We are a young company that flies laser scanners and cameras over power lines, quarries and forest. Battery aircraft come down too often, so our crews lose half the day to charging. We need a petrol-electric survey octocopter: eight electric rotors, fed in flight by a petrol engine. The first six aircraft must be with crews this season, and we then expect about 40 a year.

A crew of two brings the aircraft in an estate car, puts it together on a field track and changes instruments on site by hand. Our instruments already have 45° dovetail camera plates, 38 to 39 mm wide, or four M4 threads on a 25 mm circle. They must hang clear of the ground, and exhaust must not blow on them. If the engine stops, the aircraft must still land under power. It works in summer heat and gets caught in light rain.

| Target | Value |
|---|---|
| Payload | 10 kg |
| Dry mass | 14.5 kg |
| Take-off mass | 27.5 kg at most |
| Electric power from the engine, continuous | 3 kW at up to 50 V |
| Flight time with full payload | 60 min or more |
| Powered flight after an engine stop | 2 min or more |
| Ground taken up, rotors turning | within 2.7 m x 2.7 m |
| Largest item when packed | 900 x 800 x 700 mm |
| Room from payload's mounting face to ground | 240 mm or more |
| Payload change | by hand, no tools |
| Weather | up to 40 °C, light rain |
| Parts and materials per aircraft | 12,000 euros |
| Tools and moulds, in total | 5,000 euros |

# The design

**Lifting 27.5 kg on 3 kW**

1. *Loads.* Take-off weight is 27.5 x 9.81 = 270 N, or 34 N per rotor. For gusts and a lost rotor I want more than twice that. Going from 2,300 to 3,500 rpm gives 34 x (3,500/2,300)² = 79 N, so arms and motors are sized for 80 N.

2. *Propellers of 755 mm.* The ideal hover power is 34 N x 5.5 m/s = 187 W per rotor. With 65% rotor and 85% drive efficiency, eight take 2.7 kW. Propellers that just clear each other on the same ring would be about 620 mm, and would take 2.7 x 755/620 = 3.3 kW, more than the engine may supply.

3. *Rotors alternately above and below the arms.* Motors stand 643 to 710 mm apart, so the discs overlap; their planes are 105 mm apart. One plane would need a ring of about 1,013 mm radius instead of 875. That still fits 2.7 m, but the free arm grows from 510 to about 650 mm and bends twice as far.

4. *Direct drive.* Hover takes 187/0.65 = 288 W at 2,300 rpm, or 1.2 N m; full thrust takes 2.8 N m. The outrunner gives 1.4 N m continuously and 3.0 N m at its controller's 32 A limit. It needs no gearbox. Two 6801 bearings carry the hollow 12 mm shaft.

**Arms that come off on a field track**

5. *Plug-in arms.* Each tube slides into an aluminium socket between the hull plates, and its connector mates blind. An M5 bolt with an R-clip holds it, and a collar takes up the play. Hinged arms would keep the connector shut, but eight hinges would each have to carry 80 N at half a metre without play. Two pegs key upper and lower arms apart. The blades fold back along the tube.

6. *Phenolic laminate for plates, arms and rails.* This is where the price aim decides: carbon costs several times more. At the socket's mouth a 30 x 1 mm tube sees 80 x 510 / 639 mm³ = 64 MPa, against about 100 MPa when new and cool. Fatigue and heat lower that, so a tube needs an endurance test at 40 °C before release. The price is flex: at 7 GPa, 34 N lifts the motor about 22 mm, and 80 N about 53 mm. Carbon at 60 GPa would bend an eighth as much, and fits the same sockets.

7. *Two hull plates, 39 mm apart.* At the socket's middle the arm's moment is 80 x 594 = 47.5 N m. Spread over 41.5 mm between the plates' mid-planes, that is 1.15 kN along each plate, taken by four M3 screws. A single plate would have to take it in bending.

**A hot engine and a clean instrument**

8. *Engine in a bay at the tail.* In the middle it would blow hot air and exhaust onto the payload. At the tail, about 4 kg x 265 mm is balanced by 10 kg of payload at 77 mm and 1.3 kg of battery at 234 mm. Burning 2.7 kg of fuel shifts the balance by only 7 mm. The rear arms stand apart to clear the engine.

9. *Bought 70 cc opposed twin, crankshaft upright.* The bus needs 3 kW. With 13% lost in generator and rectifier and 150 W for the fan, that asks 3.6 kW at the shaft; the engine gives just that continuously, and 4.2 kW at its peak. The generator hangs on the crankshaft's lower taper; a belt would add side load and a tensioner. A fan on the upper end blows down through a shroud and two sheet baffles.

10. *Battery.* Two packs in series hold 44.4 V x 4.5 Ah = 200 Wh. Four fifths of that lasts 3.5 min at 2.7 kW.

11. *Fuel.* An injected two-stroke burns roughly 0.5 kg/kWh, so an hour at 3.6 kW takes 1.8 kg. The 3.7 litre tank holds 2.7 kg. No petrol runs loose in the hull: three hoses cross it in tubes that are open below.

12. *Shields on the hull, not on the muffler.* The muffler lies 18.9 mm under the belly's foil. I estimate the bare plate at 165 °C and the shielded one at 84 °C. Wrapping the exhaust would add mass where it shakes most. Bare, muffler, headers and outlet pipe burn a hand that touches them: they need a perforated guard, also carried by the hull, whose weight, trapped heat and room beside the rear legs must be worked out.

**What hangs below**

13. *Payload mount.* A dovetail takes the 38 to 39 mm plates if they are at most 40 mm long, but the dampers' bolts hang 23 mm below it, so only a narrow instrument fits directly. The others need the 28 mm adapter, which takes the M4 pattern. For plates that don't fit directly, a second adapter is to come in the box with a bought dovetail clamp under it, at most 20 mm high, tapped for the adapter's M4 screws and rated for 30 kg, which is 10 kg at 3 g. A sprung bolt catches the plate, then a knob outside the left rail wedges it tight. Eight dampers carry 98 x 3 / 8 = 37 N each at 3 g. They are rated for 60 N, because 40 N ones would be overloaded with the load's centre only 5 mm off.

14. *Legs.* Four tubes splayed by 22° hold the hull's underside at 340 mm and the adapter's face at 267 mm. They are 6061-T6, 20 x 1 mm. A 2 g landing puts 68 MPa on them if all four touch down, and 136 MPa if only two do. Laminate would break at 100 MPa; the aluminium yields at about 240 MPa and weighs 0.1 kg more.

**Making forty a year without a mould shop**

- Plates: routed from 2.5 mm sheet, the hatch from 1 mm. Arm tubes, legs, rails: sawn.
- Sockets, pods, motor bases, yokes: turned or milled from 6061, with bearing seats and threads masked for anodising.
- Fairings, shroud, fan, brackets: sintered PA12, which needs no tools and allows hollow, one-off shapes.
- Cradle, prop caps, baffles: laser-cut, so one thickness each; the cylinder baffles are then bent.
- Exhaust: 304 tube, sheet and bar, TIG-welded.
- Only the canopy (vacuum-formed ASA) and the tank (rotation-moulded HDPE) need forms.
- Bought: engine, stators and magnets of generator and motors, blades, bearings, packs, dampers, plate clamp, avionics.

**Leads**

- A board under the top plate feeds each arm through its own switch and 40 A fuse. Supply and signal run inside the tubes.
- Autopilot, engine and payload have separate converters; the autopilot has two.
- The pressure hose has a fire sleeve and stays 38 mm from the nearest header.

**Assembly and service**

1. Screw sockets, legs, spacers and fairings to the bottom plate; stick on the shields and hang pump and sensors.
2. Equip the top plate, close the hull, strap on the tank.
3. Build the engine on its cradle, set it on four rubber bobbins, bolt on the exhaust.
4. Add packs, avionics and canopy.
5. Plug in the arms, connect all leads to the power board through the belly, shut the hatch.
6. Hang the payload mount, and put in the battery link last. Eight screws take the mount off again and free the hatch.

**Check against the brief**

| Target | Verdict |
|---|---|
| Payload 10 kg | To be tested; at 3 g the dampers carry 37 of their 60 N with the load centred, and 37 + 294 x 30 / (4 x 108) = 57 N with its centre 30 mm off, to which the weight of spider, adapters and clamp must still be added; they pass on more shake than 40 N ones, and each instrument's centre must still be measured; the hover margin is open |
| Dry mass 14.5 kg | Missed: estimated 16.7 kg before wiring |
| Take-off 27.5 kg | Missed: about 30 kg with full payload and tank |
| 3 kW at 50 V | To be tested; the engine's continuous 3.6 kW only just covers it, and unless that is its rating at 40 °C, hot air brings it under 3 kW and a stronger engine is needed |
| 60 min | Missed with full payload: the 27.5 kg limit leaves 0.8 kg for wiring, added parts and fuel together, so well under half an hour; a full tank would last about 1.5 h |
| 2 min on battery | To be tested; about 3 min at 30 kg |
| 2.7 m square | Met: 2.37 x 2.37 m |
| Packed size | Met: body 770 x 690 x 614 mm; an arm is about 640 mm long |
| 240 mm under payload | Met with the adapter alone: 267 mm; not shown with a 20 mm plate clamp: 247 mm leaves 7 mm for the sag of dampers and rails, which must be measured; if they sag more, the clamp must be flatter or the legs longer |
| Payload change by hand | Met once each instrument has its adapter: one bolt, one knob, two plugs |
| Camera plates, M4 pattern | M4 pattern met; camera plates still open: only those up to 40 mm long on narrow instruments fit directly; all others need the clamp under the second adapter, at 267 - 20 = 247 mm, and neither is in the model yet |
| No exhaust on the instrument | To be tested; the outlet points down, 309 mm behind the mount's centre |
| 40 °C, light rain | To be tested; pods are sealed and drained, but the top plate is open to rain over the rectifier, and the bare power board in the same hull needs a cover or coating, which isn't in the model yet |
| 12,000 euros | Not costed; laminate instead of carbon serves it, but a priced parts list is due before release |
| 5,000 euros of tools | Not costed; only two pieces need forms, and both must be quoted first |

The open risk is mass. To reach 14.5 kg, 2.2 kg and the weight of wiring and added parts must come out, first from the eight arms. Until then take-off stays at 27.5 kg, and an hour's fuel leaves 27.5 - 16.7 - 1.8 = 9.0 kg for instrument, wiring and added parts: would that do for the first six aircraft? At 30 kg hover takes about 3.1 kW, just over the continuous rating, and more if the overlapping rotors lose more than assumed. A thrust test comes first. The arms' flex must be measured with one lower rotor at full thrust, because it rises toward its neighbours. The blade roots need a bending test, and the telemetry radio a range test, because the metal right front leg stands close to its whip antenna. Exhaust temperatures are assumed, so the first hover carries thermocouples, and the foil only works while it is clean. Ratings and lands of the power board's terminals and fuses still need checking against data sheets.

Nothing yet keeps a hand off the hot exhaust: its guard isn't in the model below. That guard and an answer on mass hold up the release. The second adapter and its plate clamp aren't in the model either, and must be ready by then too, because plates that don't fit directly can't be hung without them. So I can't yet promise the first six aircraft for this season: that needs a dated plan.

design.py (build123d, millimetres) builds the pieces and their assembly, and ends with product, the parts list, where each made piece names the folder of its shop programs. Its other words: bodies: what moves as one, the first standing still; joins: how the copies of a body hold; joints: a tree, each at 0 in the pose drawn; holds_by: the pair that keeps a setting, or hand, or load; stops: copies that meet at the end of a range; loops: pins that close a linkage; springs: their two ends; cables: drawn only; order: each copy with the way it comes from, and how far; show: about six seconds of the product at work; yearly: how many are made in a year; spec: the ratings, loads, sizes and flows of such a product; drives: what moves each axis; tools: tool points with their payload; balances: it walks, flies, swims or balances. Part 1 of 5:

FILE: design.py
"""Petrol-electric survey octocopter. The nose points to -y, the aircraft's left is +x, the feet stand on z = 0."""
import functools
from math import atan2, cos, degrees, hypot, radians, sin, tan

from build123d import *


X, Y, Z = Vector(1, 0, 0), Vector(0, 1, 0), Vector(0, 0, 1)
ON = (Align.CENTER, Align.CENTER, Align.MIN)
PITCH = {2.5: 0.45, 3: 0.5, 4: 0.7, 5: 0.8, 6: 1}
CLEAR = {2.5: 2.9, 3: 3.4, 4: 4.5, 5: 5.5, 6: 6.6}
SINK_D = 6.8  # ISO 10642 M3
PILOT = 2.3  # for 2.9 tapping screws
STRETCH = 1.03  # of rubber that grips


def polar(r, angle):
    return r * cos(radians(angle)), r * sin(radians(angle))


def ring(r, count, start=0):
    return [polar(r, start + 360 * k / count) for k in range(count)]


def both(points):
    return [(side * p[0], *p[1:]) for side in (1, -1) for p in points]


def corners(x, y, centre=(0, 0)):
    return [(centre[0] + i * x, centre[1] + j * y) for i in (1, -1) for j in (1, -1)]


def level(points, z):
    return [(p[0], p[1], z) for p in points]


def spot(frame, x=0, y=0, z=0):
    return (frame * Pos(x, y, z)).position


def facing(point, way):
    return Location(Plane(Vector(point), z_dir=Vector(way)))


# ---------------------------------------------------------------- rotor ring
MOTOR_R, ARM_Z, ARM_REACH = 875, 362, 570  # reach: from the hull's face to the motor's axis
REAR_MOTOR, REAR_HEADING = (355, 811), 73  # the rear arms stand apart to clear the engine
LEFT_ARMS = [(polar(MOTOR_R, a), a) for a in (-67.5, -22.5, 23.5)] + [(REAR_MOTOR, REAR_HEADING)]
ARMS = LEFT_ARMS + [((-x, y), 180 - a) for (x, y), a in LEFT_ARMS[::-1]]
UP = [1, -1] * 4  # propeller above or below
BLADE_ANGLE = [50, 45, -37, 113, 41, 70, 67, -45]
CLIP_SIDE = [-1, -1, -1, 1, -1, 1, 1, -1]
AXES = [Pos(x, y, ARM_Z) * Rot(0, 0, a) for (x, y), a in ARMS]
SOCKETS = [f * Pos(-ARM_REACH, 0, 0) for f in AXES]
UNITS = [f * Rot(90 - 90 * up, 0, 0) for f, up in zip(AXES, UP)]
ROTORS = [f * Rot(0, 0, up * (a - arm[1])) for f, up, a, arm in zip(UNITS, UP, BLADE_ANGLE, ARMS)]

# ---------------------------------------------------------------- hull
PLATE_T, HATCH_T, HULL_GAP, FAIRING_T, FAIRING_H = 2.5, 1, 39, 1.6, 38.7
FLOOR_Z, ROOF_Z = ARM_Z - HULL_GAP / 2, ARM_Z + HULL_GAP / 2
BELLY_Z, DECK_Z = FLOOR_Z - PLATE_T, ROOF_Z + PLATE_T


def horn(arm, across, radius):
    p = spot(SOCKETS[arm], 0, across)
    return p.X, p.Y, radius


BAY_X, BAY_Y = 97, 205
HULL = [horn(0, -60, 20), horn(0, 39, 10), (170, -120, 12), horn(1, -35, 8), horn(1, 38, 15), (297, -28, 4), (200, -24, 42), (200, 68, 42),
        horn(2, -37, 5), horn(2, 37, 8), (222, 185, 20), horn(3, -33, 5), horn(3, 33, 10), (BAY_X, 268, 4), (BAY_X, BAY_Y, 15)]
NOTCH = slice(6, 8)  # floored over on the left
BOSS_D, BOSS_INSET = 8, 5.5


def beside(edge, share, inset):
    """A point inside the hull's outline, beside one of its edges."""
    a, b = Vector(*HULL[edge][:2]), Vector(*HULL[edge + 1][:2])
    p = a + (b - a) * share + Z.cross(b - a).normalized() * inset
    return p.X, p.Y


FAIRING_BOSSES = {"nose": both([(50, HULL[0][1] + BOSS_INSET)]), "cheek": [beside(1, 0.15, BOSS_INSET), beside(2, 0.3, BOSS_INSET)],
                  "notch": [beside(4, 0.6, BOSS_INSET), beside(6, 0.5, BOSS_INSET)], "flank": [beside(9, 0.4, BOSS_INSET), beside(10, 0.3, BOSS_INSET)],
                  "bay": [beside(12, 0.4, BOSS_INSET), beside(13, 0.55, BOSS_INSET)]}
FAIRING_SCREWS = FAIRING_BOSSES["nose"] + both([p for name, some in FAIRING_BOSSES.items() if name != "nose" for p in some])
SPACERS, SPACER_D = both([(45, -179), (165, 5), (62, 192)]), 7.938  # 5/16 bar
HATCH_WAY_R, HATCH_R, HATCH_SCREWS = 95, 101, ring(101, 4, 45)  # octagons, to their corners; the screws go into four more spacers
GUIDE_D, GUIDE_WALL, GUIDE_L = 7.938, 0.7, 41  # lead the canopy's screws through the hull
BUTTON_D, LAMP_D = 16, 8  # standard 16 mm and 8 mm panel holes
CHEEK_OUT = (Vector(*HULL[2][:2]) - Vector(*HULL[1][:2])).cross(Z).normalized()
ENGINE_BUTTON, STATUS_LAMP = (facing(*both([(*beside(1, share, 0), ARM_Z)])[1:], (-CHEEK_OUT.X, CHEEK_OUT.Y, 0)) for share in (0.82, 0.6))
STOP_BUTTON = facing((0, HULL[0][1], ARM_Z), -Y)
NOTCH_LEAD_Y, BELLY_SLOT = 45, (286, 4, 7, 14)  # x, y, width, length
BAY_WAY = (BAY_X, 253, ARM_Z + 11)  # where the leads leave the hull for the engine

# ---------------------------------------------------------------- arm socket, along x from the hull's face
TUBE_D, TUBE_WALL, TUBE_PLAY = 30, 1, 0.1
BLOCK_L, BLOCK_W, RIB, SIDE_WALL = 48, 44, 9, 2
SNOUT_D, SNOUT_L, NECK_D, COLLAR_W = 35, 60, 33, 10
SOCKET_HOLES = corners((BLOCK_L - RIB) / 2, 18.5, (-BLOCK_L / 2, 0))
SOCKET_TAP, SOCKET_SLIT_W, SOCKET_SLIT_L, WINDOW_R = 9, 2.4, 22, 5
PIN_X, PIN_D, PIN_L, PIN_HOLE, PIN_NUT = 44, 5, 45, 5.1, 2.5
TUBE_IN = 7  # how far the tube reaches behind the face
STOP_X, STOP_BORE = -TUBE_IN - 0.3, 28.2  # a shoulder stops the arm within the lead of the bolt's tip, and the bolt draws it home
SOCKET_OUTSIDE = [(NECK_D / 2 - 0.5, SNOUT_L), (NECK_D / 2, SNOUT_L - 0.5), (NECK_D / 2, SNOUT_L - COLLAR_W - 0.5), (SNOUT_D / 2, SNOUT_L - COLLAR_W - 1.5), (SNOUT_D / 2, 0, 2)]
SOCKET_BORE = [((TUBE_D + TUBE_PLAY) / 2 + 0.5, SNOUT_L), ((TUBE_D + TUBE_PLAY) / 2, SNOUT_L - 0.5), ((TUBE_D + TUBE_PLAY) / 2, STOP_X), (STOP_BORE / 2, STOP_X), (STOP_BORE / 2, -BLOCK_L)]
RELIEF_D, RELIEF_FROM, RELIEF_TO, HOLDER_D, SIDE_HOLE_D = 31.6, 4, 34, 35, 22  # the tube bears at the front rib and at the collar
HOLDER_DEPTH = RIB + 1  # the holder's seat runs out clear of the window's round corners
XT90, XT90_OFF, XT90_PITCH, XT90_NOSE = (21, 10.4), -2, 11, 12  # the arm's connector, XT90I
PLUG_FACE, PLUG_BACK, HOUSING_GAP = -14, 7, 1.5  # from the tube's end; the housings never bottom
RECEPTACLE_FACE = PLUG_FACE - HOUSING_GAP
RECEPTACLE_BACK, LEDGE_T, FLOAT, HOOK_BARB = RECEPTACLE_FACE - 10, 1.2, 0.5, 0.8
KEY_PEGS, KEY_PEG_TIP, KEY_PEG_CONE, KEY_PEG_PLAY = [(8.6, 6), (-10.6, 4)], 17, 3, 0.3  # y, diameter; both are in on their full diameter 4 mm before the housings meet
KEY_PEG_SLOT = 0.5  # the thick peg locates; the thin one only clocks, in a hole that is this much longer than wide
KEY_TURN, KEY_PIN_D, KEY_PIN_L, KEY_PIN_Z, KEY_PIN_TURN = {1: 90, -1: 180}, 2, 4, 3.5, 225  # upper and lower arms are keyed a quarter turn apart
COLLAR_WALL, LUG_W, LUG_OUT, COLLAR_SLIT, COLLAR_PLAY = 2, 14, 8.5, 3.2, 0.06

# ---------------------------------------------------------------- motor pod: z toward the motor, x outward
POD_D, POD_H, POD_WALL, POD_FLOOR, COVER_T = 80, 14, 1.5, 2, 2
SLEEVE_D, SLEEVE_END, SLEEVE_ROOT, TUBE_END = 34, -100, -46, -57
TUBE_L = ARM_REACH + TUBE_IN + TUBE_END - 0.5  # the cross bolt places the pod, not the sawn end
EAR_H, EAR_Y, EAR_FROM, EAR_TO, POD_SLIT, POD_SLIT_TO = 12, 23, -93, -73, 1, -66
EAR_SCREWS = corners(4.5, 20, ((EAR_FROM + EAR_TO) / 2, 0))
CROSS_BOLT_X = -80
TUBE_BOLT_Z, RECESS_D, RECESS_END = TUBE_IN + ARM_REACH + CROSS_BOLT_X, 19.05, -51
COVER_SCREWS, COVER_BOSS_D = ring(34, 4, 45), 7
POD_GASKET_T, POD_GASKET_W, COVER_GAP = 1.5, 2.8, 1  # closed-cell neoprene foam, squeezed by a third
COVER_Z = -POD_H / 2 - COVER_GAP
WEEP_D, WEEPS = 2, [(-42, SLEEVE_D / 2, z) for z in (3.9, -5.5)]  # in the neck's side
MOTOR_SCREWS = ring(20, 4, 45)
PHASE_HOLES, PHASE_HOLE_D, MOTOR_LEAD_D = [polar(20, a) for a in (90, 0, -90)], 6, 3  # the grommets grip the leads
SPIGOT_D, CHANNEL_W, CHANNEL_END, WIRE_HOLE_D, WIRE_HOLE_Z = 25, 20, -44, 10, -1
ESC_D, ESC_T, ESC_TOP = 75, 1.6, 2
ESC_PADS = {"plus": (-26, -5.5), "minus": (-26, 5.5), "signal": (-33, 0)}
CAN_D, CAN_L, CAN_AT, CAN_CLIP_L = 18, 40, (CROSS_BOLT_X - 8, 0, 3.5), 8  # the controller's bus capacitor lies in the tube's end
TUBE_LEAD_Y, TUBE_LEAD_Z = 5, -7.5  # the supply leads pass under the capacitor and clear of both bolts
LAMPS, LENS_D, DISH_D, DISH_DEPTH = [polar(31, a) for a in (-18, 0, 18)], 6, 32, 3
LENS_PLAY = 0.6  # three printed studs go into three printed holes at once; sealant fills the gap

# ---------------------------------------------------------------- outrunner, 36 slots and 42 poles
BEARING_ID, BEARING_OD, BEARING_W = 12, 21, 5  # 6801
BEARING_Z, SEAT_D, SHAFT_D = (7.5, 24.5), BEARING_OD + 0.02, BEARING_ID + 0.01  # H7 seats with retaining compound, m5 shaft
RACE_D, RACE_GAP = 14.5, BEARING_Z[1] - BEARING_Z[0] - BEARING_W  # what bears on the inner rings, and between them
LEAD_HOLE_D, LEAD_HOLE_Z = 5, 16.5  # for the phase leads
BASE_TOP, STACK_Z, STACK_H, STATOR_ID, STATOR_OD = 29.5, 21, 8, 56, 81
WAIST_R, SKIRT_R = 28.7, 37.5
UNDERCUT_R, UNDERCUT_H = 28, 4  # a vee groove hollows the skirt
DRAIN_W, DRAIN_H = 6.35, 2.5  # a slot in the foot lets the rain out of each of the four windows
BASE_OUTSIDE = [(STATOR_ID / 2 - 0.52, BASE_TOP), (STATOR_ID / 2 - 0.02, BASE_TOP - 0.5), (STATOR_ID / 2 - 0.02, STACK_Z), (WAIST_R, STACK_Z), (WAIST_R, 10, 7), (SKIRT_R, 7.8), (SKIRT_R, POD_H / 2)]
BASE_FOOT = [(SPIGOT_D / 2 - 0.33, 5), (SPIGOT_D / 2 - 0.03, 5.3), (SPIGOT_D / 2 - 0.03, POD_H / 2)]
UPPER_SEAT = [(SEAT_D / 2 + 0.3, BASE_TOP), (SEAT_D / 2, BASE_TOP - 0.3), (SEAT_D / 2, BEARING_Z[1]), (9.5, BEARING_Z[1])]
LOWER_SEAT = [(SEAT_D / 2 + 0.3, 5), (SEAT_D / 2, 5.3), (SEAT_D / 2, BEARING_Z[0] + BEARING_W), (9.5, BEARING_Z[0] + BEARING_W)]
BASE_WINDOW, SPOKE_TOP = (12.5, 26.7, 7.5, 3.5), 17  # from radius, to radius, spoke, corner
BELL_D, YOKE_ID, MAGNET_Z, BELL_RIM_Z, BELL_TOP, SEAT_TOP = 89, 85.6, 20.5, 34, 38.5, 35
PILOT_D, PILOT_H = 12, 2
BELL_UNDER = [(RACE_D / 2, BASE_TOP), (RACE_D / 2, 32.5), (YOKE_ID / 2 - 0.32, 32.5), (YOKE_ID / 2 - 0.02, 32.8), (YOKE_ID / 2 - 0.02, BELL_RIM_Z), (BELL_D / 2, BELL_RIM_Z)]
BELL_OVER = [(PILOT_D / 2 - 0.32, BELL_TOP + PILOT_H), (PILOT_D / 2 - 0.02, BELL_TOP + PILOT_H - 0.3), (PILOT_D / 2 - 0.02, BELL_TOP), (15, BELL_TOP), (BELL_D / 2 - 0.5, 35.5), (BELL_D / 2, 35)]
BELL_SEAT = [(SHAFT_D / 2 + 0.31, BASE_TOP), (SHAFT_D / 2 + 0.01, BASE_TOP + 0.3), (SHAFT_D / 2 + 0.01, SEAT_TOP), (CLEAR[5] / 2, SEAT_TOP)]
BELL_WINDOW = (15.5, 40, 6, 3.5)
SHAFT_FOOT, SHAFT_TOP, SHAFT_BORE, SHAFT_BORE_TO = 6, SEAT_TOP - 0.4, 9, 24  # short of its seat, so that the screw clamps the inner rings
SHAFT_OUTSIDE = [(SHAFT_D / 2 - 0.5, SHAFT_TOP), (SHAFT_D / 2, SHAFT_TOP - 0.5), (SHAFT_D / 2, BEARING_Z[0]), (RACE_D / 2, BEARING_Z[0]), (RACE_D / 2, SHAFT_FOOT)]
RACE_BORE = 12.1

# ---------------------------------------------------------------- folding propeller
PROP_D, PIVOT_X, HUB_D, YOKE_W, YOKE_Z, YOKE_T, CAP_T = 755, 27, 28, 26, 44.5, 4, 2.28
ROOT_D, ROOT_T, WASHER_D, WASHER_T = 24, 7, 22, 0.5
BLADE_Z = YOKE_Z + YOKE_T + WASHER_T + ROOT_T / 2
CAP_Z = BLADE_Z + ROOT_T / 2 + WASHER_T
HUB_SCREWS = ring(10, 4, 45)
HUB_POCKETS, HUB_POCKET_D = ring(10, 4), 5  # under the cap
FOLD, PIVOT_D, PIVOT_SHANK = 105, 6, 14  # the shank ends short of the yoke's underside, so that the nut sets the friction
PIVOT_THREAD, PIVOT_NUT = 6.5, (3.2, 1.8)  # DIN 985 M5; tip and nut clear the bell's spokes, so the propeller seats in all four positions
BLADE_ROWS = [(12, 23, 6.6, 0, 0), (24, 25, 6.6, 2, 1), (46, 42, 6, 19, 8), (75, 63, 5.5, 21, 15), (112, 69, 5, 17, 16), (170, 62, 4.2, 12.5, 13),
              (240, 48, 3.2, 9.5, 9), (300, 35, 2.3, 8, 7), (336, 24, 1.7, 7, 7), (PROP_D / 2 - PIVOT_X, 11, 1, 7, 10)]  # station, chord, thickness, pitch angle, sweep

# ---------------------------------------------------------------- legs
LEGS = {1: -36, 3: 0, 4: 0, 6: 36}  # under which arm, and how far turned from it
LEG_D, LEG_WALL, SPLAY, LEG_SHIFT = 20, 1, 22, -4
LEG_SOCKET_D, LEG_SOCKET_L, LEG_SEAT, LEG_FLANGE_T, LEG_FILLET, LEG_SLIT_W, LEG_SLIT_L = 23.5, 36, 6, 4, 4.8, 3.2, 14
LEG_FLANGE_W = BLOCK_W + 2
FOOT_L, FOOT_SOLE, FOOT_D, FOOT_TOP_D, FOOT_EDGE = 30, 6, 31, 25, 3
LEG_REACH = (BELLY_Z - FOOT_EDGE - (FOOT_D / 2 - FOOT_EDGE) * sin(radians(SPLAY))) / cos(radians(SPLAY)) + FOOT_EDGE
LEG_L = round(LEG_REACH - FOOT_SOLE - LEG_SEAT, 1)


def leg_lean(turn):
    """From the middle of a socket's footprint under the hull to the leg's axis, z down the leg."""
    return Rot(0, 0, turn) * Pos(LEG_SHIFT, 0, 0) * Rot(0, 180 - SPLAY, 0)


LEG_FRAMES = [SOCKETS[k] * Pos(-BLOCK_L / 2, 0, BELLY_Z - ARM_Z) * leg_lean(turn) for k, turn in LEGS.items()]

# ---------------------------------------------------------------- payload mount
RAIL_X, RAIL_Z, RAIL_D, RAIL_WALL, RAIL_FROM, RAIL_L = 138, 316, 12, 1, -220, 246
HANGER_W, HANGER_T, HANGER_PITCH, HANGER_CAP, HANGER_FOOT_L, HANGER_FOOT_T = 17, 15, 25.6, 2, 32, 3
HANGER_NUT_HOLE = 4.2  # screwed from below into captive nuts, the mount goes on last and comes off whole, which frees the hatch
HANGERS = both([(RAIL_X, RAIL_FROM + HANGER_T / 2), (RAIL_X, RAIL_FROM + RAIL_L + 2 * HANGER_CAP - HANGER_T / 2)])
HANGER_SCREWS = [(x + s * HANGER_PITCH / 2, y) for x, y in HANGERS for s in (1, -1)]
MOUNT_Y, MOUNT_Z, HOOK_Y, HOOK_FOOT_X, HOOK_FOOT_L, HOOK_T, HOOK_PITCH, HOOK_TAP = -77, 283, 52, 112, 26, 10, 9, 7.5
PAD_L, PAD_W, PAD_T = 28, 12, 3.04
HOOK_SCREWS = [(x + k * HOOK_PITCH, y) for x, y in corners(HOOK_FOOT_X, HOOK_Y) for k in (-1, 0, 1)]
HOOK_LUG = (12, 6)  # the clamp screw's distance from the rail, half the lug's height
DAMPER_R, DAMPER_HOLE, DAMPER_EARS, DAMPER_DROP = 108, 27, 36, 10
DAMPERS = [Rot(0, 0, 45 * k) * Pos(DAMPER_R, 0, 0) for k in range(8)]
DAMPER_SCREWS = [tuple(spot(f, 0, s * DAMPER_EARS / 2))[:2] for f in DAMPERS for s in (1, -1)]
SPIDER_Z, SPIDER_T = 307, 3.04
DOVETAIL_W, DOVETAIL_H, DOVETAIL_FRONT, DOVETAIL_BACK = 58, 12, -39, 32
ARCA_W, ARCA_L, GROOVE_H, LIP_H, JAW_TRAVEL = 38, 40, 3.9, 1.3, 1.6  # Arca-type 45 degree dovetail: plates 38 to 39 wide, with necks to 33
LIP_X, LIPS_FROM, FUNNEL = ARCA_W / 2 - GROOVE_H + LIP_H, -30, 4  # the plate is lifted against the bare roof, then led in
GROOVE = [(LIP_X, 0), (LIP_X, LIP_H), (ARCA_W / 2, GROOVE_H)]
JAW_FROM, JAW_TO, JAW_H, JAW_LEAD, JAW_SEAT_X = -17, 28, 11.5, 5, 18
JAW_PINS, JAW_PIN_HOLE, JAW_SLIDE, GATE_HOLE = (-8, 22), 11, 4.1, 5
DOVETAIL_SCREWS, DOVETAIL_HOLE, STOP_AT = corners(12, 16), 16, (0, ARCA_L / 2 + 2.1)
LOCK_AT, LOCK_ROD, LOCK_TAP, STEM_D, STEM_WALL, STEM_L = (10, 7.5), 150, 11, 6.35, 0.7, 112  # y, z; lock and gate are worked from beyond the rail
GATE_AT, GATE_D, GATE_TIP, GATE_L, GATE_TRAVEL, GATE_PIN_X = (-ARCA_L / 2 - 2.6, 3.3), 4.763, 16, 140, 5, 71
GATE_SPRING = {"wire": 0.5, "outer": 6.3, "active_coils": 7, "free_length": 20, "fitted_length": 14}  # 2.4 to 4.4 N
GUIDE_FROM, GUIDE_TO, GUIDE_SCREWS = 67, 89, [(72, 0), (84, 0)]
ADAPTER_H, ADAPTER_NECK, ADAPTER_ROOM, ADAPTER_FLOOR, ADAPTER_HOLES = 28, 31, (27, 34), 4, ring(12.5, 4, 45)  # 4 x M4 on a 25 mm circle; its face lies below the dampers' bolts

# ---------------------------------------------------------------- engine set: origin on the crankshaft, on top of the cradle
ENGINE_Y, BOBBIN_H, BOBBIN_D, CRADLE_T = 265, 15, 15, 4.76
CRADLE_BREAK = 0.3  # its outline and windows are chamfered on both faces
ENGINE_Z = DECK_Z + BOBBIN_H + CRADLE_T
ENGINE = Pos(0, ENGINE_Y, ENGINE_Z)
BOBBINS = both([(147, -3), (72, -115)])
ENGINE_SCREWS, ENGINE_PILOT, STATOR_SCREWS = corners(30, 30), 46, ring(19.3, 3, 90)
LOOM_WAY, FUEL_WAY, LOOM_HOLE = (23, 74), (-22, 63), 12  # close to the throttle body, away from the headers
CLAMP_Y, CLAMP_PITCH, PHASE_LEAD_D, PHASE_PITCH = -42, 26, 4, 5
LOOM_CLIP_AT, LOOM_D, LOOM_CLIP_W, LOOM_CLIP_T, LOOM_CLIP_EYE = (75, 30.5), 7, 10, 1.2, 10  # a P-clip under the cradle keeps the loom away from the generator bell
LOOM_CLIP_DROP = LOOM_CLIP_T + LOOM_D / 2
PORT_GASKET, REED_GASKET = 0.91, 0.5
FINS, FIN_T, FIN_PITCH, FIN_X, FIN_W, FIN_H = 13, 1.2, 4.2, 44, 74, 62
CYLINDERS = {1: 38, -1: 59}  # side: height of its axis
BAFFLE_T, BAFFLE_R, BAFFLE_GRIP = 0.46, 1, 0.1  # sheet baffles on the fins
SEAL_W, SEAL_FREE, SEAL_H, SEAL_RIM = 6, 8, 6.5, 3  # the seal between baffle and shroud, free and squeezed, and the rim that presses it
AIR_FROM, AIR_TO, AIR_W = FIN_X + FIN_T, FIN_X + FIN_PITCH * (FINS - 1), 60  # the window over the fins
PORT_NOTCH, WING = (39, 19.5), (39, 49)  # the baffle's notch for the port: width, top; the gasket that covers it: width, height
HEAD_X, PORT_X, PORT_Y, PORT_TURN, PORT_PITCH = 96, 63, 40, 45, 38
CRANK_D, KEY_W, KEY_TO, NOSE_D = 12, 4, 7.8, 30  # 4 mm keys to DIN 6885
TAPER_D, TAPER_L, TAPER_TIGHT, TAPER_KEY_TO, GEN_HUB_D = 17, 18, 0.03, 9.8, 30  # 1:5; drawn up by the screw it holds 60 N m against firing peaks of 38
GEN_STACK_Z, GEN_STACK_H, GEN_FLOOR_Z, GEN_BORE = -36, 18, -44, 96
GEN_FOOT, TAPER_END_D = GEN_FLOOR_Z - TAPER_L, TAPER_D - TAPER_L / 5
GEN_OUTSIDE = [(GEN_HUB_D / 2 - 1, GEN_FOOT), (GEN_HUB_D / 2, GEN_FOOT + 1), (GEN_HUB_D / 2, -47, 2), (49, -47), (50, -46), (50, -13)]
GEN_INSIDE = [(GEN_BORE / 2 + 0.5, -13), (GEN_BORE / 2, -13.5), (GEN_BORE / 2, GEN_STACK_Z), (GEN_BORE / 2 - 1, GEN_STACK_Z), (GEN_BORE / 2 - 1, GEN_FLOOR_Z), (TAPER_D / 2, GEN_FLOOR_Z)]
GEN_VENTS, GEN_VENT_D = ring(31, 6, 30), 20
FAN_Z, FAN_H, FAN_D, FAN_HUB_D, FAN_WEB = 152, 22, 149, 56, 3
HUB_BARREL_D, HUB_FLANGE_D, HUB_FLANGE_T, FAN_SCREWS = 20, 38, 4.5, ring(14.5, 4, 45)
FAN_PLAY, FAN_HOLE = 0.2, 3.6  # the hub's barrel alone centres the fan; its screws pass holes to ISO 273 coarse
HUB_OUTSIDE = [(HUB_BARREL_D / 2 - 0.5, 0), (HUB_BARREL_D / 2, 0.5), (HUB_BARREL_D / 2, FAN_H - HUB_FLANGE_T), (HUB_FLANGE_D / 2, FAN_H - HUB_FLANGE_T), (HUB_FLANGE_D / 2, FAN_H)]
CRANK_FOOT, CRANK_TOP = GEN_FOOT + 1, FAN_Z + FAN_H - 1  # both ends stop short, so that the screws clamp the hubs
DUCT_D, DUCT_TOP, MOUTH_D, MOUTH_Z, SHROUD_T, SHROUD_Y = 157, 181, 190, 210, 1.4, 44
RING_SCREWS = ring(85, 6)
SEAM_RIB = [(DUCT_D / 2 - 1, DUCT_TOP), (DUCT_D / 2 + 3.5, DUCT_TOP), (DUCT_D / 2 + 3.5, DUCT_TOP - 13), (DUCT_D / 2 - 1, DUCT_TOP - 17)]
# The duct that cools the rectifier: height, y, width, depth. About 10 l/s at 17 m/s hold its 100 W to a rise of 55 K
BLEED_ROWS = [(0, -96, 84, 12), (30, -92, 70, 14), (112, -52, 46, 16)]
BOX_X, HOOD_X, HOOD_W, HOOD_H = 112, 130, 38, 46
OPENING_X, OPENING_UP = 92, 30  # the rear opening keeps 10 mm from the exhaust flanges
HOODS = [Location(Plane((s * BOX_X, 0, z + 3), x_dir=s * Y, z_dir=s * X)) for s, z in CYLINDERS.items()]
HOOD_SCREWS, HOOD_EAR = both([(HOOD_W / 2 + 4, 4)]), 2
SHROUD_FEET = corners(BOX_X + 5, 30)
ELBOW_X, ELBOW_D, ELBOW_L, ELBOW_DIP = HEAD_X + 23, 11, 26, 45  # of the plug caps
INTAKE_Z, REED_Y, THROTTLE_Y, FILTER_Y, INTAKE_TURN = 40, 57, 90, 120, -45
INTAKE_SCREWS = [(x, REED_Y, INTAKE_Z + z) for x, z in ring(20, 2, INTAKE_TURN)]
SERVO_H, LEVER_L, LEVER_X, LEVER_T, LINK_T, THROTTLE_SWING = 12, 12, -17, 2, 2, 40
SADDLE_SCREWS = [(4, THROTTLE_Y - 5 + s * 18) for s in (1, -1)]
LINK_L, LINK_HOLE = INTAKE_Z - SERVO_H / 2, 3.1
MUFFLER_D, MUFFLER_L, MUFFLER_WALL, MUFFLER_Y, MUFFLER_Z, CAP_SHEET = 76.2, 320, 0.5, 232, 281, 0.61
MUFFLER, TIE_L = Pos(0, MUFFLER_Y, MUFFLER_Z), MUFFLER_L + 4
HEADER_D, HEADER_WALL, HEADER_R, HEADER_OUT, HEADER_IN_X, FLANGE_T = 22.225, 0.7, 45, 70, 100, 3.04
HEADER_HOLE, OUTLET_D, OUTLET_HOLE, OUTLET_Z, OUTLET_L, TIE_D = 22.5, 19.05, 19.447, 146, 125, 6.35
OUTLET_BREAK = 0.2  # both edges of the outlet's mouth
PROBE_Z, PROBE_D, PROBE_L, PROBE_START, PROBE_TAP = 362, 20.637, 30, 5, 12  # M14 x 1.5 boss for a lambda probe
PROBE_SADDLE = HEADER_D + 0.1
# Two stays, each over a baffle, lift the exhaust's first mode to about 150 Hz
STAY_X, STAY_Y, STAY_D, STAY_HEAD_D, STAY_HEAD_T, CLINCH_HOLE = 62, -50, 12.7, 17, 2.28, 5.4
STAY_FOOT_L, STAY_FOOT_W, STAY_FOOT_IN, GUSSET_L, GUSSET_T = 60, 24, 16, 35, 0.91
STAY_SCREWS = both([(STAY_X, STAY_Y)])
STAY_WAY = Vector(0, ENGINE_Y + STAY_Y - MUFFLER_Y, ENGINE_Z - CRADLE_T - STAY_HEAD_T - MUFFLER_Z)  # from the muffler's axis
STAY_LEAN, STAY_L = degrees(atan2(-STAY_WAY.Y, STAY_WAY.Z)), STAY_WAY.length - MUFFLER_D / 2 - CAP_SHEET
# Heat shields of foil-faced glass felt are stuck on the parts that face the exhaust, bright side out
SHIELD_T, SHIELD_PLAY, SHIELD_HOLE = 2, 1, 9
BELLY_SHIELD, BAY_SHIELD_X = [(140, 141, 5), (185, 185, 5), (185, 290)], 150  # their reach from the bay
LEG_SHIELD_L, LEG_SHIELD_ARC, LEG_SHIELD_TURN = 60, 140, 60  # turned toward the muffler's end
SHROUD_SHIELD_X, SHROUD_SHIELD_Z, SHROUD_SHIELD_LAP = (48, 103), 16, 6  # from and to, its foot, its width over the opening


def header_drop(side):
    """From a cylinder's exhaust port to the header's place on the muffler, seen from behind."""
    return Vector(side * (HEADER_IN_X - PORT_X), 0, MUFFLER_Z - ENGINE_Z - CYLINDERS[side])


HEADER_BACK = ENGINE_Y + PORT_Y + 1 - MUFFLER_Y - 30  # the lower end reaches this much further forward than the upper
HEADERS = {s: Location(Plane((s * PORT_X, ENGINE_Y + PORT_Y + 1, ENGINE_Z + z), x_dir=Y, z_dir=Y.cross(header_drop(s)))) for s, z in CYLINDERS.items()}
PORTS = {s: Location(Plane((s * PORT_X, PORT_Y, z), x_dir=(s * sin(radians(PORT_TURN)), 0, cos(radians(PORT_TURN))), z_dir=Y)) for s, z in CYLINDERS.items()}


def probe_along(side):
    return round(header_drop(side).length * (PROBE_Z - ENGINE_Z - CYLINDERS[side]) / header_drop(side).Z)


# ---------------------------------------------------------------- canopy and what it covers: z from the top plate
CANOPY_T, CANOPY_R, CANOPY_H, CANOPY_GAP = 1.1, 7, 171, 0.3
NOSE = [((0, -304, 0), -90, 3), ((60, -304, 0), -67.5, 3)]  # a facet: a point on it, the heading of its outward side, its lean from upright
CHEEK, SHOULDER, BULGE = ((150, -266, 0), -5, 3), ((147, -240, 86), 40, 69), ((176, 0, 0), 0, 3)
CROWN, ROOF_SLOPE = [((0, 0, CANOPY_H), 90, 90), ((66, 0, CANOPY_H), 0, 60)], ((0, -115, CANOPY_H), 90, 82.5)
CANOPY_BLOCKS = [NOSE + [CHEEK, SHOULDER, ((0, -95, 0), 90, 3)],
                 [BULGE, ((163, -122, 0), -45, 3), ((0, -6, 0), 90, 3), ((173, -60, 48), 0, 79), ((0, -135, 0), -90, 3)],
                 NOSE + CROWN + [((106, 0, 0), 0, 4), ((106, -165, 0), 50, 3), ((0, -252, CANOPY_H), -90, 51), ((0, -115, 0), 90, 3)],
                 CROWN + [((92, 0, 0), 0, 4), ((0, 50, 0), 90, 3), ROOF_SLOPE, ((66, -115, CANOPY_H), 12, 60), ((0, -190, 0), -90, 3)]]


def facet(point, heading, lean, side=1):
    x, y = polar(cos(radians(lean)), heading)
    return Plane((side * point[0], *point[1:]), z_dir=(side * x, y, sin(radians(lean))))


MAST_AT, MAST_TOP, MAST_PITCH, PUCK_D, PUCK_H = (131, -217), 534, 22, 56, 13
MAST_Z = SHOULDER[0][2] - (Vector(*MAST_AT) - Vector(*SHOULDER[0][:2])).dot(facet(*SHOULDER).z_dir) / facet(*SHOULDER).z_dir.Z
MAST_FEET = {s: Location(Plane((s * MAST_AT[0], MAST_AT[1], DECK_Z + MAST_Z), x_dir=Z.cross(n := facet(*SHOULDER, s).z_dir), z_dir=n)) for s in (1, -1)}
MASTS = {s: Pos(s * MAST_AT[0], MAST_AT[1], DECK_Z + MAST_Z) * Rot(0, 0, 90 + s * (SHOULDER[1] - 90)) for s in (1, -1)}
LUG_L, LUG_DEPTH, LUG_H, LUG_LEAN = 24, 16, 14, 3
LUGS = [Pos(s * (p[0] + d * polar(1, a + 90)[0]), p[1] + d * polar(1, a + 90)[1], DECK_Z) * Rot(0, 0, 90 + s * (a - 90)) * Pos(-CANOPY_T - 0.2, 0, 0)
        for s in (1, -1) for (p, a, _), d in ((NOSE[0], 28), (BULGE, -30))]
LUG_SCREWS = [tuple(spot(f, -LUG_DEPTH / 2 - 1))[:2] for f in LUGS]
TANK_W, TANK_L, TANK_H, TANK_R, TANK_T, TANK_Y = 150, 200, 140, 18, 2.5, -72  # 3.7 litres
FILLER_Y, FILLER_D, FILLER_TOP, FILLER_BORE, CAP_D, CAP_TOP, CAP_H = -100, 42, 184, 25, 52, 188, 19
SENDER_Y, OUTLET_AT, GROMMET_D = -50, (40, -46, TANK_H), 12  # the tank has no hole below the fuel
OUTLET_STEM, OUTLET_UP, OUTLET_ARM, VALVE_L, VALVE_THREAD = 7, 8, 9, 18, 5
FEED_D, PRESSURE_D, SADDLE_T = 5, 8, 1.2  # the hoses, and the clips that hold them on the deck
FEED_NOTCH, FEED_NOTCH_D = (OUTLET_AT[0], 50, SADDLE_T + FEED_D / 2), 10  # in the canopy's rear rim
SCUPPER_D, SCUPPER_Z, SCUPPER_T, SEAL_Z = 68, TANK_H + 3, 1.4, TANK_H + 9.5  # wider than the canopy's hole
DRAIN_BARB, DRAIN_OUT = (SCUPPER_D / 2, FILLER_Y, SCUPPER_Z + SCUPPER_T + 1.5), (166, -53)  # the drain ends outboard of the payload
CHOCK_W, CHOCK_H, CHOCK_IN, CHOCK_OUT, CHOCK_PITCH = 40, 19, 9, 6, 26  # from the tank's end wall
CHOCK_SCREWS = corners(CHOCK_PITCH / 2, TANK_L / 2 + 1.5, (0, TANK_Y))
CLUNK_D, CLUNK_L, OUTLET_IN = 10, 20, 18
CLUNK_Z = TANK_T + CLUNK_D / 2
STRAPS, STRAP_W, STRAP_T = (-140, -26), 20, 1.2
PACK, PACK_Y, TRAY_T = (140, 45, 46), -234, 2  # 6S 4.5 Ah packs
TRAY_POSTS = corners(76, 32, (0, PACK_Y))
PACK_SOCKET, AS150, AS150_PITCH, PACK_SOCKET_Z, PACK_PLUG_H = (128, -208), (32, 16), 16, (-14, 4), 22.5  # each pack unplugs from the top plate, AS150U
FOAM_T = 2
TRAY_H = TRAY_T + PACK[2] + FOAM_T
LINK_AT, LINK_Z, LINK_PITCH, LINK_SEAM, LINK_TAIL = (-165, 24), 72, 22, 7, (18, 11)
LINK_SCREWS = [(LINK_AT[0] + 2, LINK_AT[1] + 2 + s * LINK_PITCH / 2) for s in (1, -1)]
IGNITION, IGNITION_AT, IGNITION_Z, IGNITION_SCREWS, IGNITION_WALL = (24, 44, 70), (140, 199), 16, (44, 81), 2  # it stands ahead of the left plug; heights from the top plate
IGNITION_FEET = [(IGNITION_AT[0], IGNITION_AT[1] + s * 14) for s in (1, -1)]
PUMP_CAN_D, PUMP_CAN_L, PUMP_CAN_DROP, PUMP_GLAND_DROP, PUMP_GLAND_L = 38, 72, 27, 32, 6
PUMP_BAND, PUMP_BAND_W, PUMP_BAND_T = (-31, 124), 9, 0.6
RECTIFIER_FRONT = 139
ALTIMETER_AT, STANDOFF_L, STANDOFF_THREAD = (115, 126), 16, 6  # it hangs on two standoffs, over 40 mm from the muffler
CASES = {"Rectifier": ((100, 64, 26), (0, RECTIFIER_FRONT + 32, FLOOR_Z), 1), "Battery fuse": ((18, 56, 14), (-106, 0, FLOOR_Z), 1),
         "Engine computer": ((56, 80, 22), (128, -66, DECK_Z), 1),
         "Fuel pump": ((56, 50, 60), (-122, 124, BELLY_Z), -1), "Altimeter": ((54, 54, 24), (*ALTIMETER_AT, BELLY_Z - STANDOFF_L), -1), "Camera": ((26, 38, 36), (RAIL_X - 4, -245, BELLY_Z), -1),
         "Autopilot": ((44, 84, 32), (0, PACK_Y, DECK_Z + TRAY_H + PLATE_T), 1), "Modem": ((32, 54, 14), (-48, PACK_Y, DECK_Z + TRAY_H + PLATE_T), 1)}  # size, place, standing or hanging


def case_holes(name):
    (w, l, _), _, _ = CASES[name]
    return [(0, s * (l / 2 - 8)) if l > w else (s * (w / 2 - 8), 0) for s in (1, -1)]


def case_screws(*names):
    return [(CASES[n][1][0] + x, CASES[n][1][1] + y) for n in names for x, y in case_holes(n)]


PDB_R, PDB_T, POST_H = 70, 1.6, 11  # octagon, across to a flat; it hangs from the top plate, plugs toward the hatch
PDB_CORNER, PDB_POSTS, PDB_OUTLETS = PDB_R / cos(radians(22.5)), ring(66, 4, 45), [-67.5 + 45 * k for k in range(8)]
OUTLET_PINS = {"red": -3.6, "black": 3.6, "white": -14}  # XT60 and throttle plug
PDB_PADS = {"battery plus": (14, -40), "battery minus": (-14, -40), "generator plus": (14, 40), "generator minus": (-14, 40),
            "autopilot A": (0, 11), "autopilot B": (0, 0), "engine": (48, 0), "payload": (0, 49), "stop": (-49, 0), "packs": (0, -50)}
TERMINAL_PINS, TERMINAL_HOLE = [(2.54 * (i - 1.5), 2.54 * (j - 1.5)) for i in range(4) for j in range(4)], 1.475  # REDCUBE press-fit, 16 pins
PDB_Z = ROOF_Z - POST_H
WHIP_AT, SMA_D, SMA_NUT, SMA_L = (-236, -47), 6.35, 2.4, 11  # SMA bulkhead, 1/4-36
FILTER = facing((42, 133, 312), (-0.55, 0, -0.83))
FILTER_CLIP_AT, FILTER_D, FILTER_EYE = (20, 133), 15, 18
PAYLOAD_LEAD, DATA_PLUG = (288, NOTCH_LEAD_Y), (288, 22, 284)
HOSE_WAY, PUMP_IN, PUMP_OUT, ALTIMETER_WAY, CAMERA_WAY = (58, 133), (-103, 133), (-122, 103), (ALTIMETER_AT[0], ALTIMETER_AT[1] - 14), CASES["Camera"][1][:2]
BARB_D, BARB_L = 5, 10  # over the 3 mm hose
# No petrol enters the hull: the three hoses cross it in tubes that are bonded in the floor, sealed on the top plate's grommets, and open below
WELLS, WELL_D, WELL_L = [HOSE_WAY, PUMP_OUT, DRAIN_OUT], 12.7, PLATE_T + HULL_GAP - 1.2
PRESSURE_X = -133

HOSE_SADDLES = {FEED_D: [(OUTLET_AT[0], 62, DECK_Z)], PRESSURE_D: [(PRESSURE_X, y, DECK_Z) for y in (200, 260)]}
STOP_LEAD_D, STOP_SADDLE = 3, (0, -222, FLOOR_Z)
FLOOR_WAYS = [(*PAYLOAD_LEAD, 8), (*ALTIMETER_WAY, 8), (*CAMERA_WAY, 8)] + [(*p, WELL_D + 0.1) for p in WELLS]  # x, y, diameter of holes for leads and hoses
PACK_WAY, UNIT_WAY_Y, PHASE_WAY_Y, LINK_WAYS = (102, -186), -122, 100, [(LINK_AT[0] - 20, -14), (LINK_AT[0] - 6, 78)]
SPARK_WAYS, IGNITION_WAY = [(IGNITION_AT[0] - 6, 138), (-ELBOW_X, 150)], (181, 192)
SMALL_WAY, SMALL_WAYS = 12, WELLS + SPARK_WAYS + LINK_WAYS + [IGNITION_WAY]
LARGE_WAY, LARGE_WAYS = 28, both([PACK_WAY]) + [(128, UNIT_WAY_Y), (0, PHASE_WAY_Y)]
ROOF_WAYS = [(*p, SMALL_WAY) for p in SMALL_WAYS] + [(*p, LARGE_WAY) for p in LARGE_WAYS]
ROOF_WINDOWS = [(0, -113, 104, 64), (0, -234, 124, 62), (128, -66, 42, 48), (-128, -72, 64, 96), (0, RECTIFIER_FRONT + 28, 90, 48)]  # x, y, width, length; none over the power board, the last over the rectifier


# ================================================================ sketches and features that many pieces use
def outline(points, plane=Plane.XY):
    """A closed outline through (u, v) or (u, v, corner radius)."""
    with BuildSketch(plane) as s:
        Polygon(*[p[:2] for p in points], align=None)
        for p in points:
            if len(p) > 2:
                fillet(s.vertices().sort_by_distance((*p[:2], 0))[0], p[2])
    return s.sketch


def turned(points):
    """The half section (radius, z) of a round piece."""
    return outline(points, Plane.XZ)


def holes(points, way, d, depth, mode=Mode.SUBTRACT):
    with Locations(*[facing(p, way) for p in points]):
        Cylinder(d / 2, depth, align=ON, mode=mode)


def posts(points, way, d, height):
    holes(points, way, d, height, Mode.ADD)


def tapped(points, way, size, depth):
    """Blind threads, drilled four pitches deeper."""
    holes(points, way, size, depth)
    holes(points, way, size - PITCH[size], depth + 4 * PITCH[size])


def countersunk(points, way):
    with Locations(*[facing(p, way) for p in points]):
        Cone(SINK_D / 2, CLEAR[3] / 2, (SINK_D - CLEAR[3]) / 2, align=ON, mode=Mode.SUBTRACT)
    holes(points, way, CLEAR[3], PLATE_T)


def block(x0, x1, y0, y1, z0, z1, mode=Mode.ADD):
    with Locations(((x0 + x1) / 2, (y0 + y1) / 2, (z0 + z1) / 2)):
        Box(abs(x1 - x0), abs(y1 - y0), abs(z1 - z0), mode=mode)


def windows(r0, r1, spoke, corner, count, start):
    """Openings between the spokes of a wheel."""
    with BuildSketch() as s:
        Circle(r1)
        Circle(r0, mode=Mode.SUBTRACT)
        with PolarLocations(r1, count, start):
            Rectangle(2 * r1, spoke, mode=Mode.SUBTRACT)
        fillet([v for v in s.vertices() if min(abs(Vector(v).dot(Vector(*polar(1, start + 90 + 360 * k / count)))) for k in range(count)) < spoke / 2 + 1e-3], corner)
    return s.sketch


def tube(d, wall, length):
    with BuildPart() as p:
        Cylinder(d / 2, length, align=ON)
        Cylinder(d / 2 - wall, length, align=ON, mode=Mode.SUBTRACT)
    return p.part


# ================================================================ hull
def hull_outline(floored=False):
    left = HULL[:NOTCH.start - 1] + [(*HULL[NOTCH.start - 1][:2],), (*HULL[NOTCH.stop][:2],)] + HULL[NOTCH.stop + 1:] if floored else HULL
    return outline(left + [(-p[0], *p[1:]) for p in HULL[::-1]])


def socket_screws(arms):
    return [tuple(spot(SOCKETS[k], x, y))[:2] for k in arms for x, y in SOCKET_HOLES]


BARE_ARMS = [k for k in range(8) if k not in LEGS]
FLOOR_SUNK = socket_screws(BARE_ARMS) + SPACERS + case_screws("Rectifier", "Battery fuse")
HUNG_SCREWS = case_screws("Fuel pump", "Altimeter", "Camera") + [PUMP_BAND]
FLOOR_PLAIN = socket_screws(LEGS) + FAIRING_SCREWS + HATCH_SCREWS + HUNG_SCREWS + [FILTER_CLIP_AT]
KEY_HOLES = [(*p, 7) for p in case_screws("Engine computer")] + [(x, ENGINE_Y + y, 9) for x, y in BOBBINS]  # under the screws of what wears
FLOOR_HOLES = [(*p, CLEAR[3]) for p in FLOOR_PLAIN] + [(*p, 8.1) for p in LUG_SCREWS] + [(*p, HANGER_NUT_HOLE) for p in HANGER_SCREWS] + [(*WHIP_AT, 6.5)] + FLOOR_WAYS + KEY_HOLES
ROOF_SUNK = socket_screws(range(8)) + SPACERS + HATCH_SCREWS + PDB_POSTS
ROOF_PLAIN = TRAY_POSTS + LUG_SCREWS + case_screws("Engine computer") + IGNITION_FEET + LINK_SCREWS + CHOCK_SCREWS
ROOF_HOLES = [(*p, CLEAR[3]) for p in ROOF_PLAIN] + [(x, ENGINE_Y + y, CLEAR[4]) for x, y in BOBBINS] + ROOF_WAYS + [(*p, CLEAR[4]) for p in HUNG_SCREWS]  # the last let a key through


def floor_openings():
    with BuildSketch() as s:
        add(outline([(*p, 12) for p in ring(HATCH_WAY_R, 8)]))
        with Locations(BELLY_SLOT[:2]):
            SlotOverall(BELLY_SLOT[3], BELLY_SLOT[2], rotation=90)
    return s.sketch


def hatch_outline():
    with BuildSketch() as s:
        add(outline([(*p, 12) for p in ring(HATCH_R, 8)]))
        with Locations(*HATCH_SCREWS):
            Circle(7)
        fillet([v for v in s.vertices() if any(abs((Vector(v) - Vector(*p)).length - 7) < 1e-3 and hypot(v.X, v.Y) < HATCH_R - 3 for p in HATCH_SCREWS)], 4)
    return s.sketch


def make_hatch():
    """Covers the power board's plugs and terminals"""
    with BuildPart() as p:
        extrude(hatch_outline(), HATCH_T)
        holes(level(HATCH_SCREWS, 0), Z, CLEAR[3], HATCH_T)
    return p.part


def make_screw_guide():
    return tube(GUIDE_D, GUIDE_WALL, GUIDE_L)


def make_hose_well():
    return tube(WELL_D, GUIDE_WALL, WELL_L)


def make_bottom_plate():
    with BuildPart() as p:
        extrude(hull_outline(floored=True), PLATE_T)
        extrude(floor_openings(), PLATE_T, mode=Mode.SUBTRACT)
        countersunk(level(FLOOR_SUNK, 0), Z)
        for d in {h[2] for h in FLOOR_HOLES}:
            holes(level([h for h in FLOOR_HOLES if h[2] == d], 0), Z, d, PLATE_T)
    return p.part


def roof_openings():
    with BuildSketch() as s:
        for x, y, w, l in ROOF_WINDOWS:
            with Locations((x, y)):
                RectangleRounded(w, l, 10)
        with Locations(*both([(TANK_W / 2 + 1, y) for y in STRAPS])):
            RectangleRounded(4, STRAP_W + 3, 1.8)
        with Locations(*both([PACK_SOCKET])):
            RectangleRounded(AS150[1] + 0.2, AS150[0] + 0.2, 3.1)
    return s.sketch


def make_top_plate():
    with BuildPart() as p:
        extrude(hull_outline(), PLATE_T)
        extrude(roof_openings(), PLATE_T, mode=Mode.SUBTRACT)
        countersunk(level(ROOF_SUNK, PLATE_T), -Z)
        for d in {h[2] for h in ROOF_HOLES}:
            holes(level([h for h in ROOF_HOLES if h[2] == d], 0), Z, d, PLATE_T)
    return p.part


@functools.cache
def hull_wall():
    """The rim between the plates, parted at the sockets and open across the engine bay."""
    with BuildPart() as p:
        with BuildSketch():
            add(hull_outline())
            offset(amount=-FAIRING_T, mode=Mode.SUBTRACT)
            with Locations(*[Pos(0, 0, -ARM_Z) * f for f in SOCKETS]):
                Rectangle(20, BLOCK_W + 0.6, mode=Mode.SUBTRACT)
            with Locations((0, BAY_Y)):
                Rectangle(2 * BAY_X + 10, 30, mode=Mode.SUBTRACT)
        extrude(amount=FAIRING_H)
    return p.part


def fairing(name, side=1):
    bosses = level([(side * x, y) for x, y in FAIRING_BOSSES[name]], 0)
    with BuildPart() as p:
        add(hull_wall().solids().sort_by_distance(bosses[0])[0])
        posts(bosses, Z, BOSS_D, FAIRING_H)
        holes(bosses, Z, PILOT, 12)
        for frame, d in {("nose", 1): [(STOP_BUTTON, BUTTON_D)], ("cheek", -1): [(ENGINE_BUTTON, BUTTON_D), (STATUS_LAMP, LAMP_D)]}.get((name, side), []):
            holes([spot(frame, z=1) - Z * FLOOR_Z], -Plane(frame).z_dir, d + 0.3, FAIRING_T + 2)
        if (name, side) == ("notch", 1):
            holes([(HULL[NOTCH.start][0] - 6, NOTCH_LEAD_Y, HULL_GAP / 2)], X, 10, 16)
        if (name, side) == ("bay", 1):
            holes([(BAY_X, BAY_WAY[1], BAY_WAY[2] - FLOOR_Z)], X, SMALL_WAY, FAIRING_T)
    return p.part


def make_nose_fairing(): return fairing("nose")
def make_left_cheek_fairing(): return fairing("cheek")
def make_right_cheek_fairing(): return fairing("cheek", -1)
def make_left_notch_fairing(): return fairing("notch")
def make_right_notch_fairing(): return fairing("notch", -1)
def make_left_flank_fairing(): return fairing("flank")
def make_right_flank_fairing(): return fairing("flank", -1)
def make_left_bay_fairing(): return fairing("bay")
def make_right_bay_fairing(): return fairing("bay", -1)


def pillar_section(length):
    return [(SPACER_D / 2 - 0.5, length), (SPACER_D / 2, length - 0.5), (SPACER_D / 2, 0.5), (SPACER_D / 2 - 0.5, 0)]


def make_spacer():
    with BuildPart() as p:
        revolve(turned([(0, HULL_GAP)] + pillar_section(HULL_GAP) + [(0, 0)]), Axis.Z)
        tapped([(0, 0, 0)], Z, 3, SOCKET_TAP)
        tapped([(0, 0, HULL_GAP)], -Z, 3, SOCKET_TAP)
    return p.part


def make_board_post():
    with BuildPart() as p:
        revolve(turned([(1.5, POST_H)] + pillar_section(POST_H) + [(1.5, 0)]), Axis.Z)
    return p.part


# ================================================================ arm
def socket_window():
    with BuildSketch() as s:
        with Locations((-BLOCK_L / 2, 0)):
            RectangleRounded(BLOCK_L - 2 * RIB, BLOCK_W - 2 * SIDE_WALL, WINDOW_R)
    return s.sketch


def socket_slit():
    with BuildSketch() as s:
        with Locations((SNOUT_L, 0)):
            SlotOverall(2 * SOCKET_SLIT_L, SOCKET_SLIT_W)
    return s.sketch


def make_arm_socket():
    with BuildPart() as p:
        revolve(outline([(q[1], q[0], *q[2:]) for q in SOCKET_OUTSIDE + [(30, 0), (30, -BLOCK_L)] + SOCKET_BORE[::-1]]), Axis.X)
        holes([(RELIEF_FROM, 0, 0)], X, RELIEF_D, RELIEF_TO - RELIEF_FROM)
        holes([(-BLOCK_L, 0, 0)], X, HOLDER_D, HOLDER_DEPTH)
        holes([(-BLOCK_L / 2, -BLOCK_W / 2, 0)], Y, SIDE_HOLE_D, BLOCK_W)
        block(-BLOCK_L, SNOUT_L, -BLOCK_W / 2, BLOCK_W / 2, -HULL_GAP / 2, HULL_GAP / 2, Mode.INTERSECT)
        extrude(socket_window(), HULL_GAP, both=True, mode=Mode.SUBTRACT)
        extrude(socket_slit(), -SNOUT_D, mode=Mode.SUBTRACT)
        holes([(PIN_X, -SNOUT_D, 0)], Y, PIN_HOLE, 2 * SNOUT_D)
        for s in (1, -1):
            tapped(level(SOCKET_HOLES, s * HULL_GAP / 2), -s * Z, 3, SOCKET_TAP)
    return p.part


def collar_outline(d):
    """A slit ring with its lug toward -y."""
    with BuildSketch() as s:
        Circle(d / 2 + COLLAR_WALL)
        with Locations((0, -(d / 2 + LUG_OUT) / 2)):
            RectangleRounded(LUG_W, d / 2 + LUG_OUT, 1.5)
        fillet([v for v in s.vertices() if abs(abs(v.X) - LUG_W / 2) < 1e-3 and abs(hypot(v.X, v.Y) - d / 2 - COLLAR_WALL) < 1e-3], 1.7)
    return s.sketch


def collar_screw(d):
    return LUG_W / 2, -(d / 2 + LUG_OUT - 3.6), COLLAR_W / 2


def collar(d):
    with BuildPart() as p:
        extrude(collar_outline(d), COLLAR_W)
        holes([(0, 0, 0)], Z, d + COLLAR_PLAY, COLLAR_W)
        block(-COLLAR_SLIT / 2, COLLAR_SLIT / 2, 0, -d, 0, COLLAR_W, Mode.SUBTRACT)
        holes([collar_screw(d)], -X, 3, LUG_W)
        holes([collar_screw(d)], -X, CLEAR[3], LUG_W / 2)
    return p.part


def make_arm_collar(): return collar(NECK_D)
def make_leg_collar(): return collar(LEG_SOCKET_D)


def make_arm_tube():
    """z from its root."""
    with BuildPart() as p:
        add(tube(TUBE_D, TUBE_WALL, TUBE_L))
        holes([(0, -TUBE_D, TUBE_IN + PIN_X)], Y, PIN_HOLE, 2 * TUBE_D)
        holes([(-TUBE_D, 0, TUBE_BOLT_Z)], X, 3.1, 2 * TUBE_D)
        holes([(0, 0, KEY_PIN_Z)], polar(1, KEY_PIN_TURN), KEY_PIN_D, TUBE_D)
    return p.part


def connector(size, z0, z1, wider=0, y=0, mode=Mode.ADD):
    """A length of a two-pole housing."""
    with BuildSketch(Plane.XY.offset(z0)) as s:
        with Locations((0, y)):
            RectangleRounded(size[0] + 2 * wider, size[1] + 2 * wider, 3 + wider)
    extrude(s.sketch, z1 - z0, mode=mode)


def make_arm_plug():
    """z from the tube's end inward"""
    with BuildPart() as p:
        connector(XT90, PLUG_FACE, PLUG_BACK, y=XT90_OFF)
        connector(XT90, PLUG_FACE, PLUG_FACE + XT90_NOSE, -1, XT90_OFF, Mode.SUBTRACT)
    return p.part


def make_plug_holder():
    """Bonded flush in the tube and pinned, by one of its two pin holes."""
    r, length = TUBE_D / 2 - TUBE_WALL - 0.05, PLUG_BACK + LEDGE_T
    with BuildPart() as p:
        revolve(turned([(0, length), (r - 0.5, length), (r, length - 0.5), (r, 0), (0, 0)]), Axis.Z)
        connector(XT90, 0, PLUG_BACK, 0.1, XT90_OFF, Mode.SUBTRACT)
        connector(XT90, PLUG_BACK, length, -1, XT90_OFF, Mode.SUBTRACT)
        (thick_y, thick), (thin_y, thin) = KEY_PEGS
        with BuildSketch():
            with Locations((0, thick_y)):
                Circle((thick + KEY_PEG_PLAY) / 2)
            with Locations((0, thin_y)):
                SlotCenterToCenter(KEY_PEG_SLOT, thin + KEY_PEG_PLAY, rotation=90)
        extrude(amount=length, mode=Mode.SUBTRACT)
        chamfer(p.edges(Select.LAST).group_by(Axis.Z)[0], 0.3)
        for turn in KEY_TURN.values():
            holes([(*polar(TUBE_D / 2 - KEY_PIN_L, KEY_PIN_TURN - turn), KEY_PIN_Z)], polar(1, KEY_PIN_TURN - turn), KEY_PIN_D + 0.1, KEY_PIN_L)
    return p.part


def make_arm_receptacle():
    with BuildPart() as p:
        connector(XT90, RECEPTACLE_BACK, RECEPTACLE_FACE, y=XT90_OFF)
        connector(XT90, RECEPTACLE_FACE, RECEPTACLE_FACE + XT90_NOSE - 0.5, -1.1, XT90_OFF)
        chamfer(p.edges().group_by(Axis.Z)[-1], 0.6)
    return p.part


def make_receptacle_holder():
    """Four hooks hold it in the socket's rear rib, where it floats until its two pegs have found the plug. The hull's plates clock its square flange."""
    back, face, r = TUBE_IN - BLOCK_L, RECEPTACLE_FACE - 0.7, HOLDER_D / 2 - FLOAT
    catch = back + RIB + 0.2
    with BuildPart() as p:
        with BuildSketch(Plane.XY.offset(back)):
            RectangleRounded(HULL_GAP - 2 * FLOAT, HULL_GAP - 2 * FLOAT, 10)
        extrude(amount=-LEDGE_T)
        hook = turned([(r - LEDGE_T, back), (r, back), (r, catch), (HOLDER_D / 2 + HOOK_BARB, catch), (HOLDER_D / 2 + HOOK_BARB, catch + 0.6), (r - 0.4, catch + 3.6), (r - LEDGE_T, catch + 3.6)])
        for k in range(4):
            revolve(Rot(0, 0, 37 + 90 * k) * hook, Axis.Z, 16)
        connector(XT90, back, face, 1.4, XT90_OFF)
        for y, d in KEY_PEGS:
            block(-1, 1, 0, y, back, face)
            posts([(0, y, back)], Z, d, KEY_PEG_TIP - KEY_PEG_CONE - back)
            with Locations((0, y, KEY_PEG_TIP - KEY_PEG_CONE)):
                Cone(d / 2, 0.8, KEY_PEG_CONE, align=ON)
        connector(XT90, RECEPTACLE_BACK, face, 0.1, XT90_OFF, Mode.SUBTRACT)
        connector(XT90, RECEPTACLE_BACK - 2, RECEPTACLE_BACK, -1, XT90_OFF, Mode.SUBTRACT)
        connector(XT90, back - LEDGE_T, RECEPTACLE_BACK - 2, 0.1, XT90_OFF, Mode.SUBTRACT)
    return p.part


def make_bus_capacitor():
    """Origin on its seal; its two wires are bent down to the supply leads"""
    with BuildPart() as p:
        posts([(0, 0, 0)], -X, CAN_D, CAN_L)
        for s in (1, -1):
            block(0, 2, s * TUBE_LEAD_Y - 0.4, s * TUBE_LEAD_Y + 0.4, TUBE_LEAD_Z - CAN_AT[2] + 1.5, 0)
    return p.part
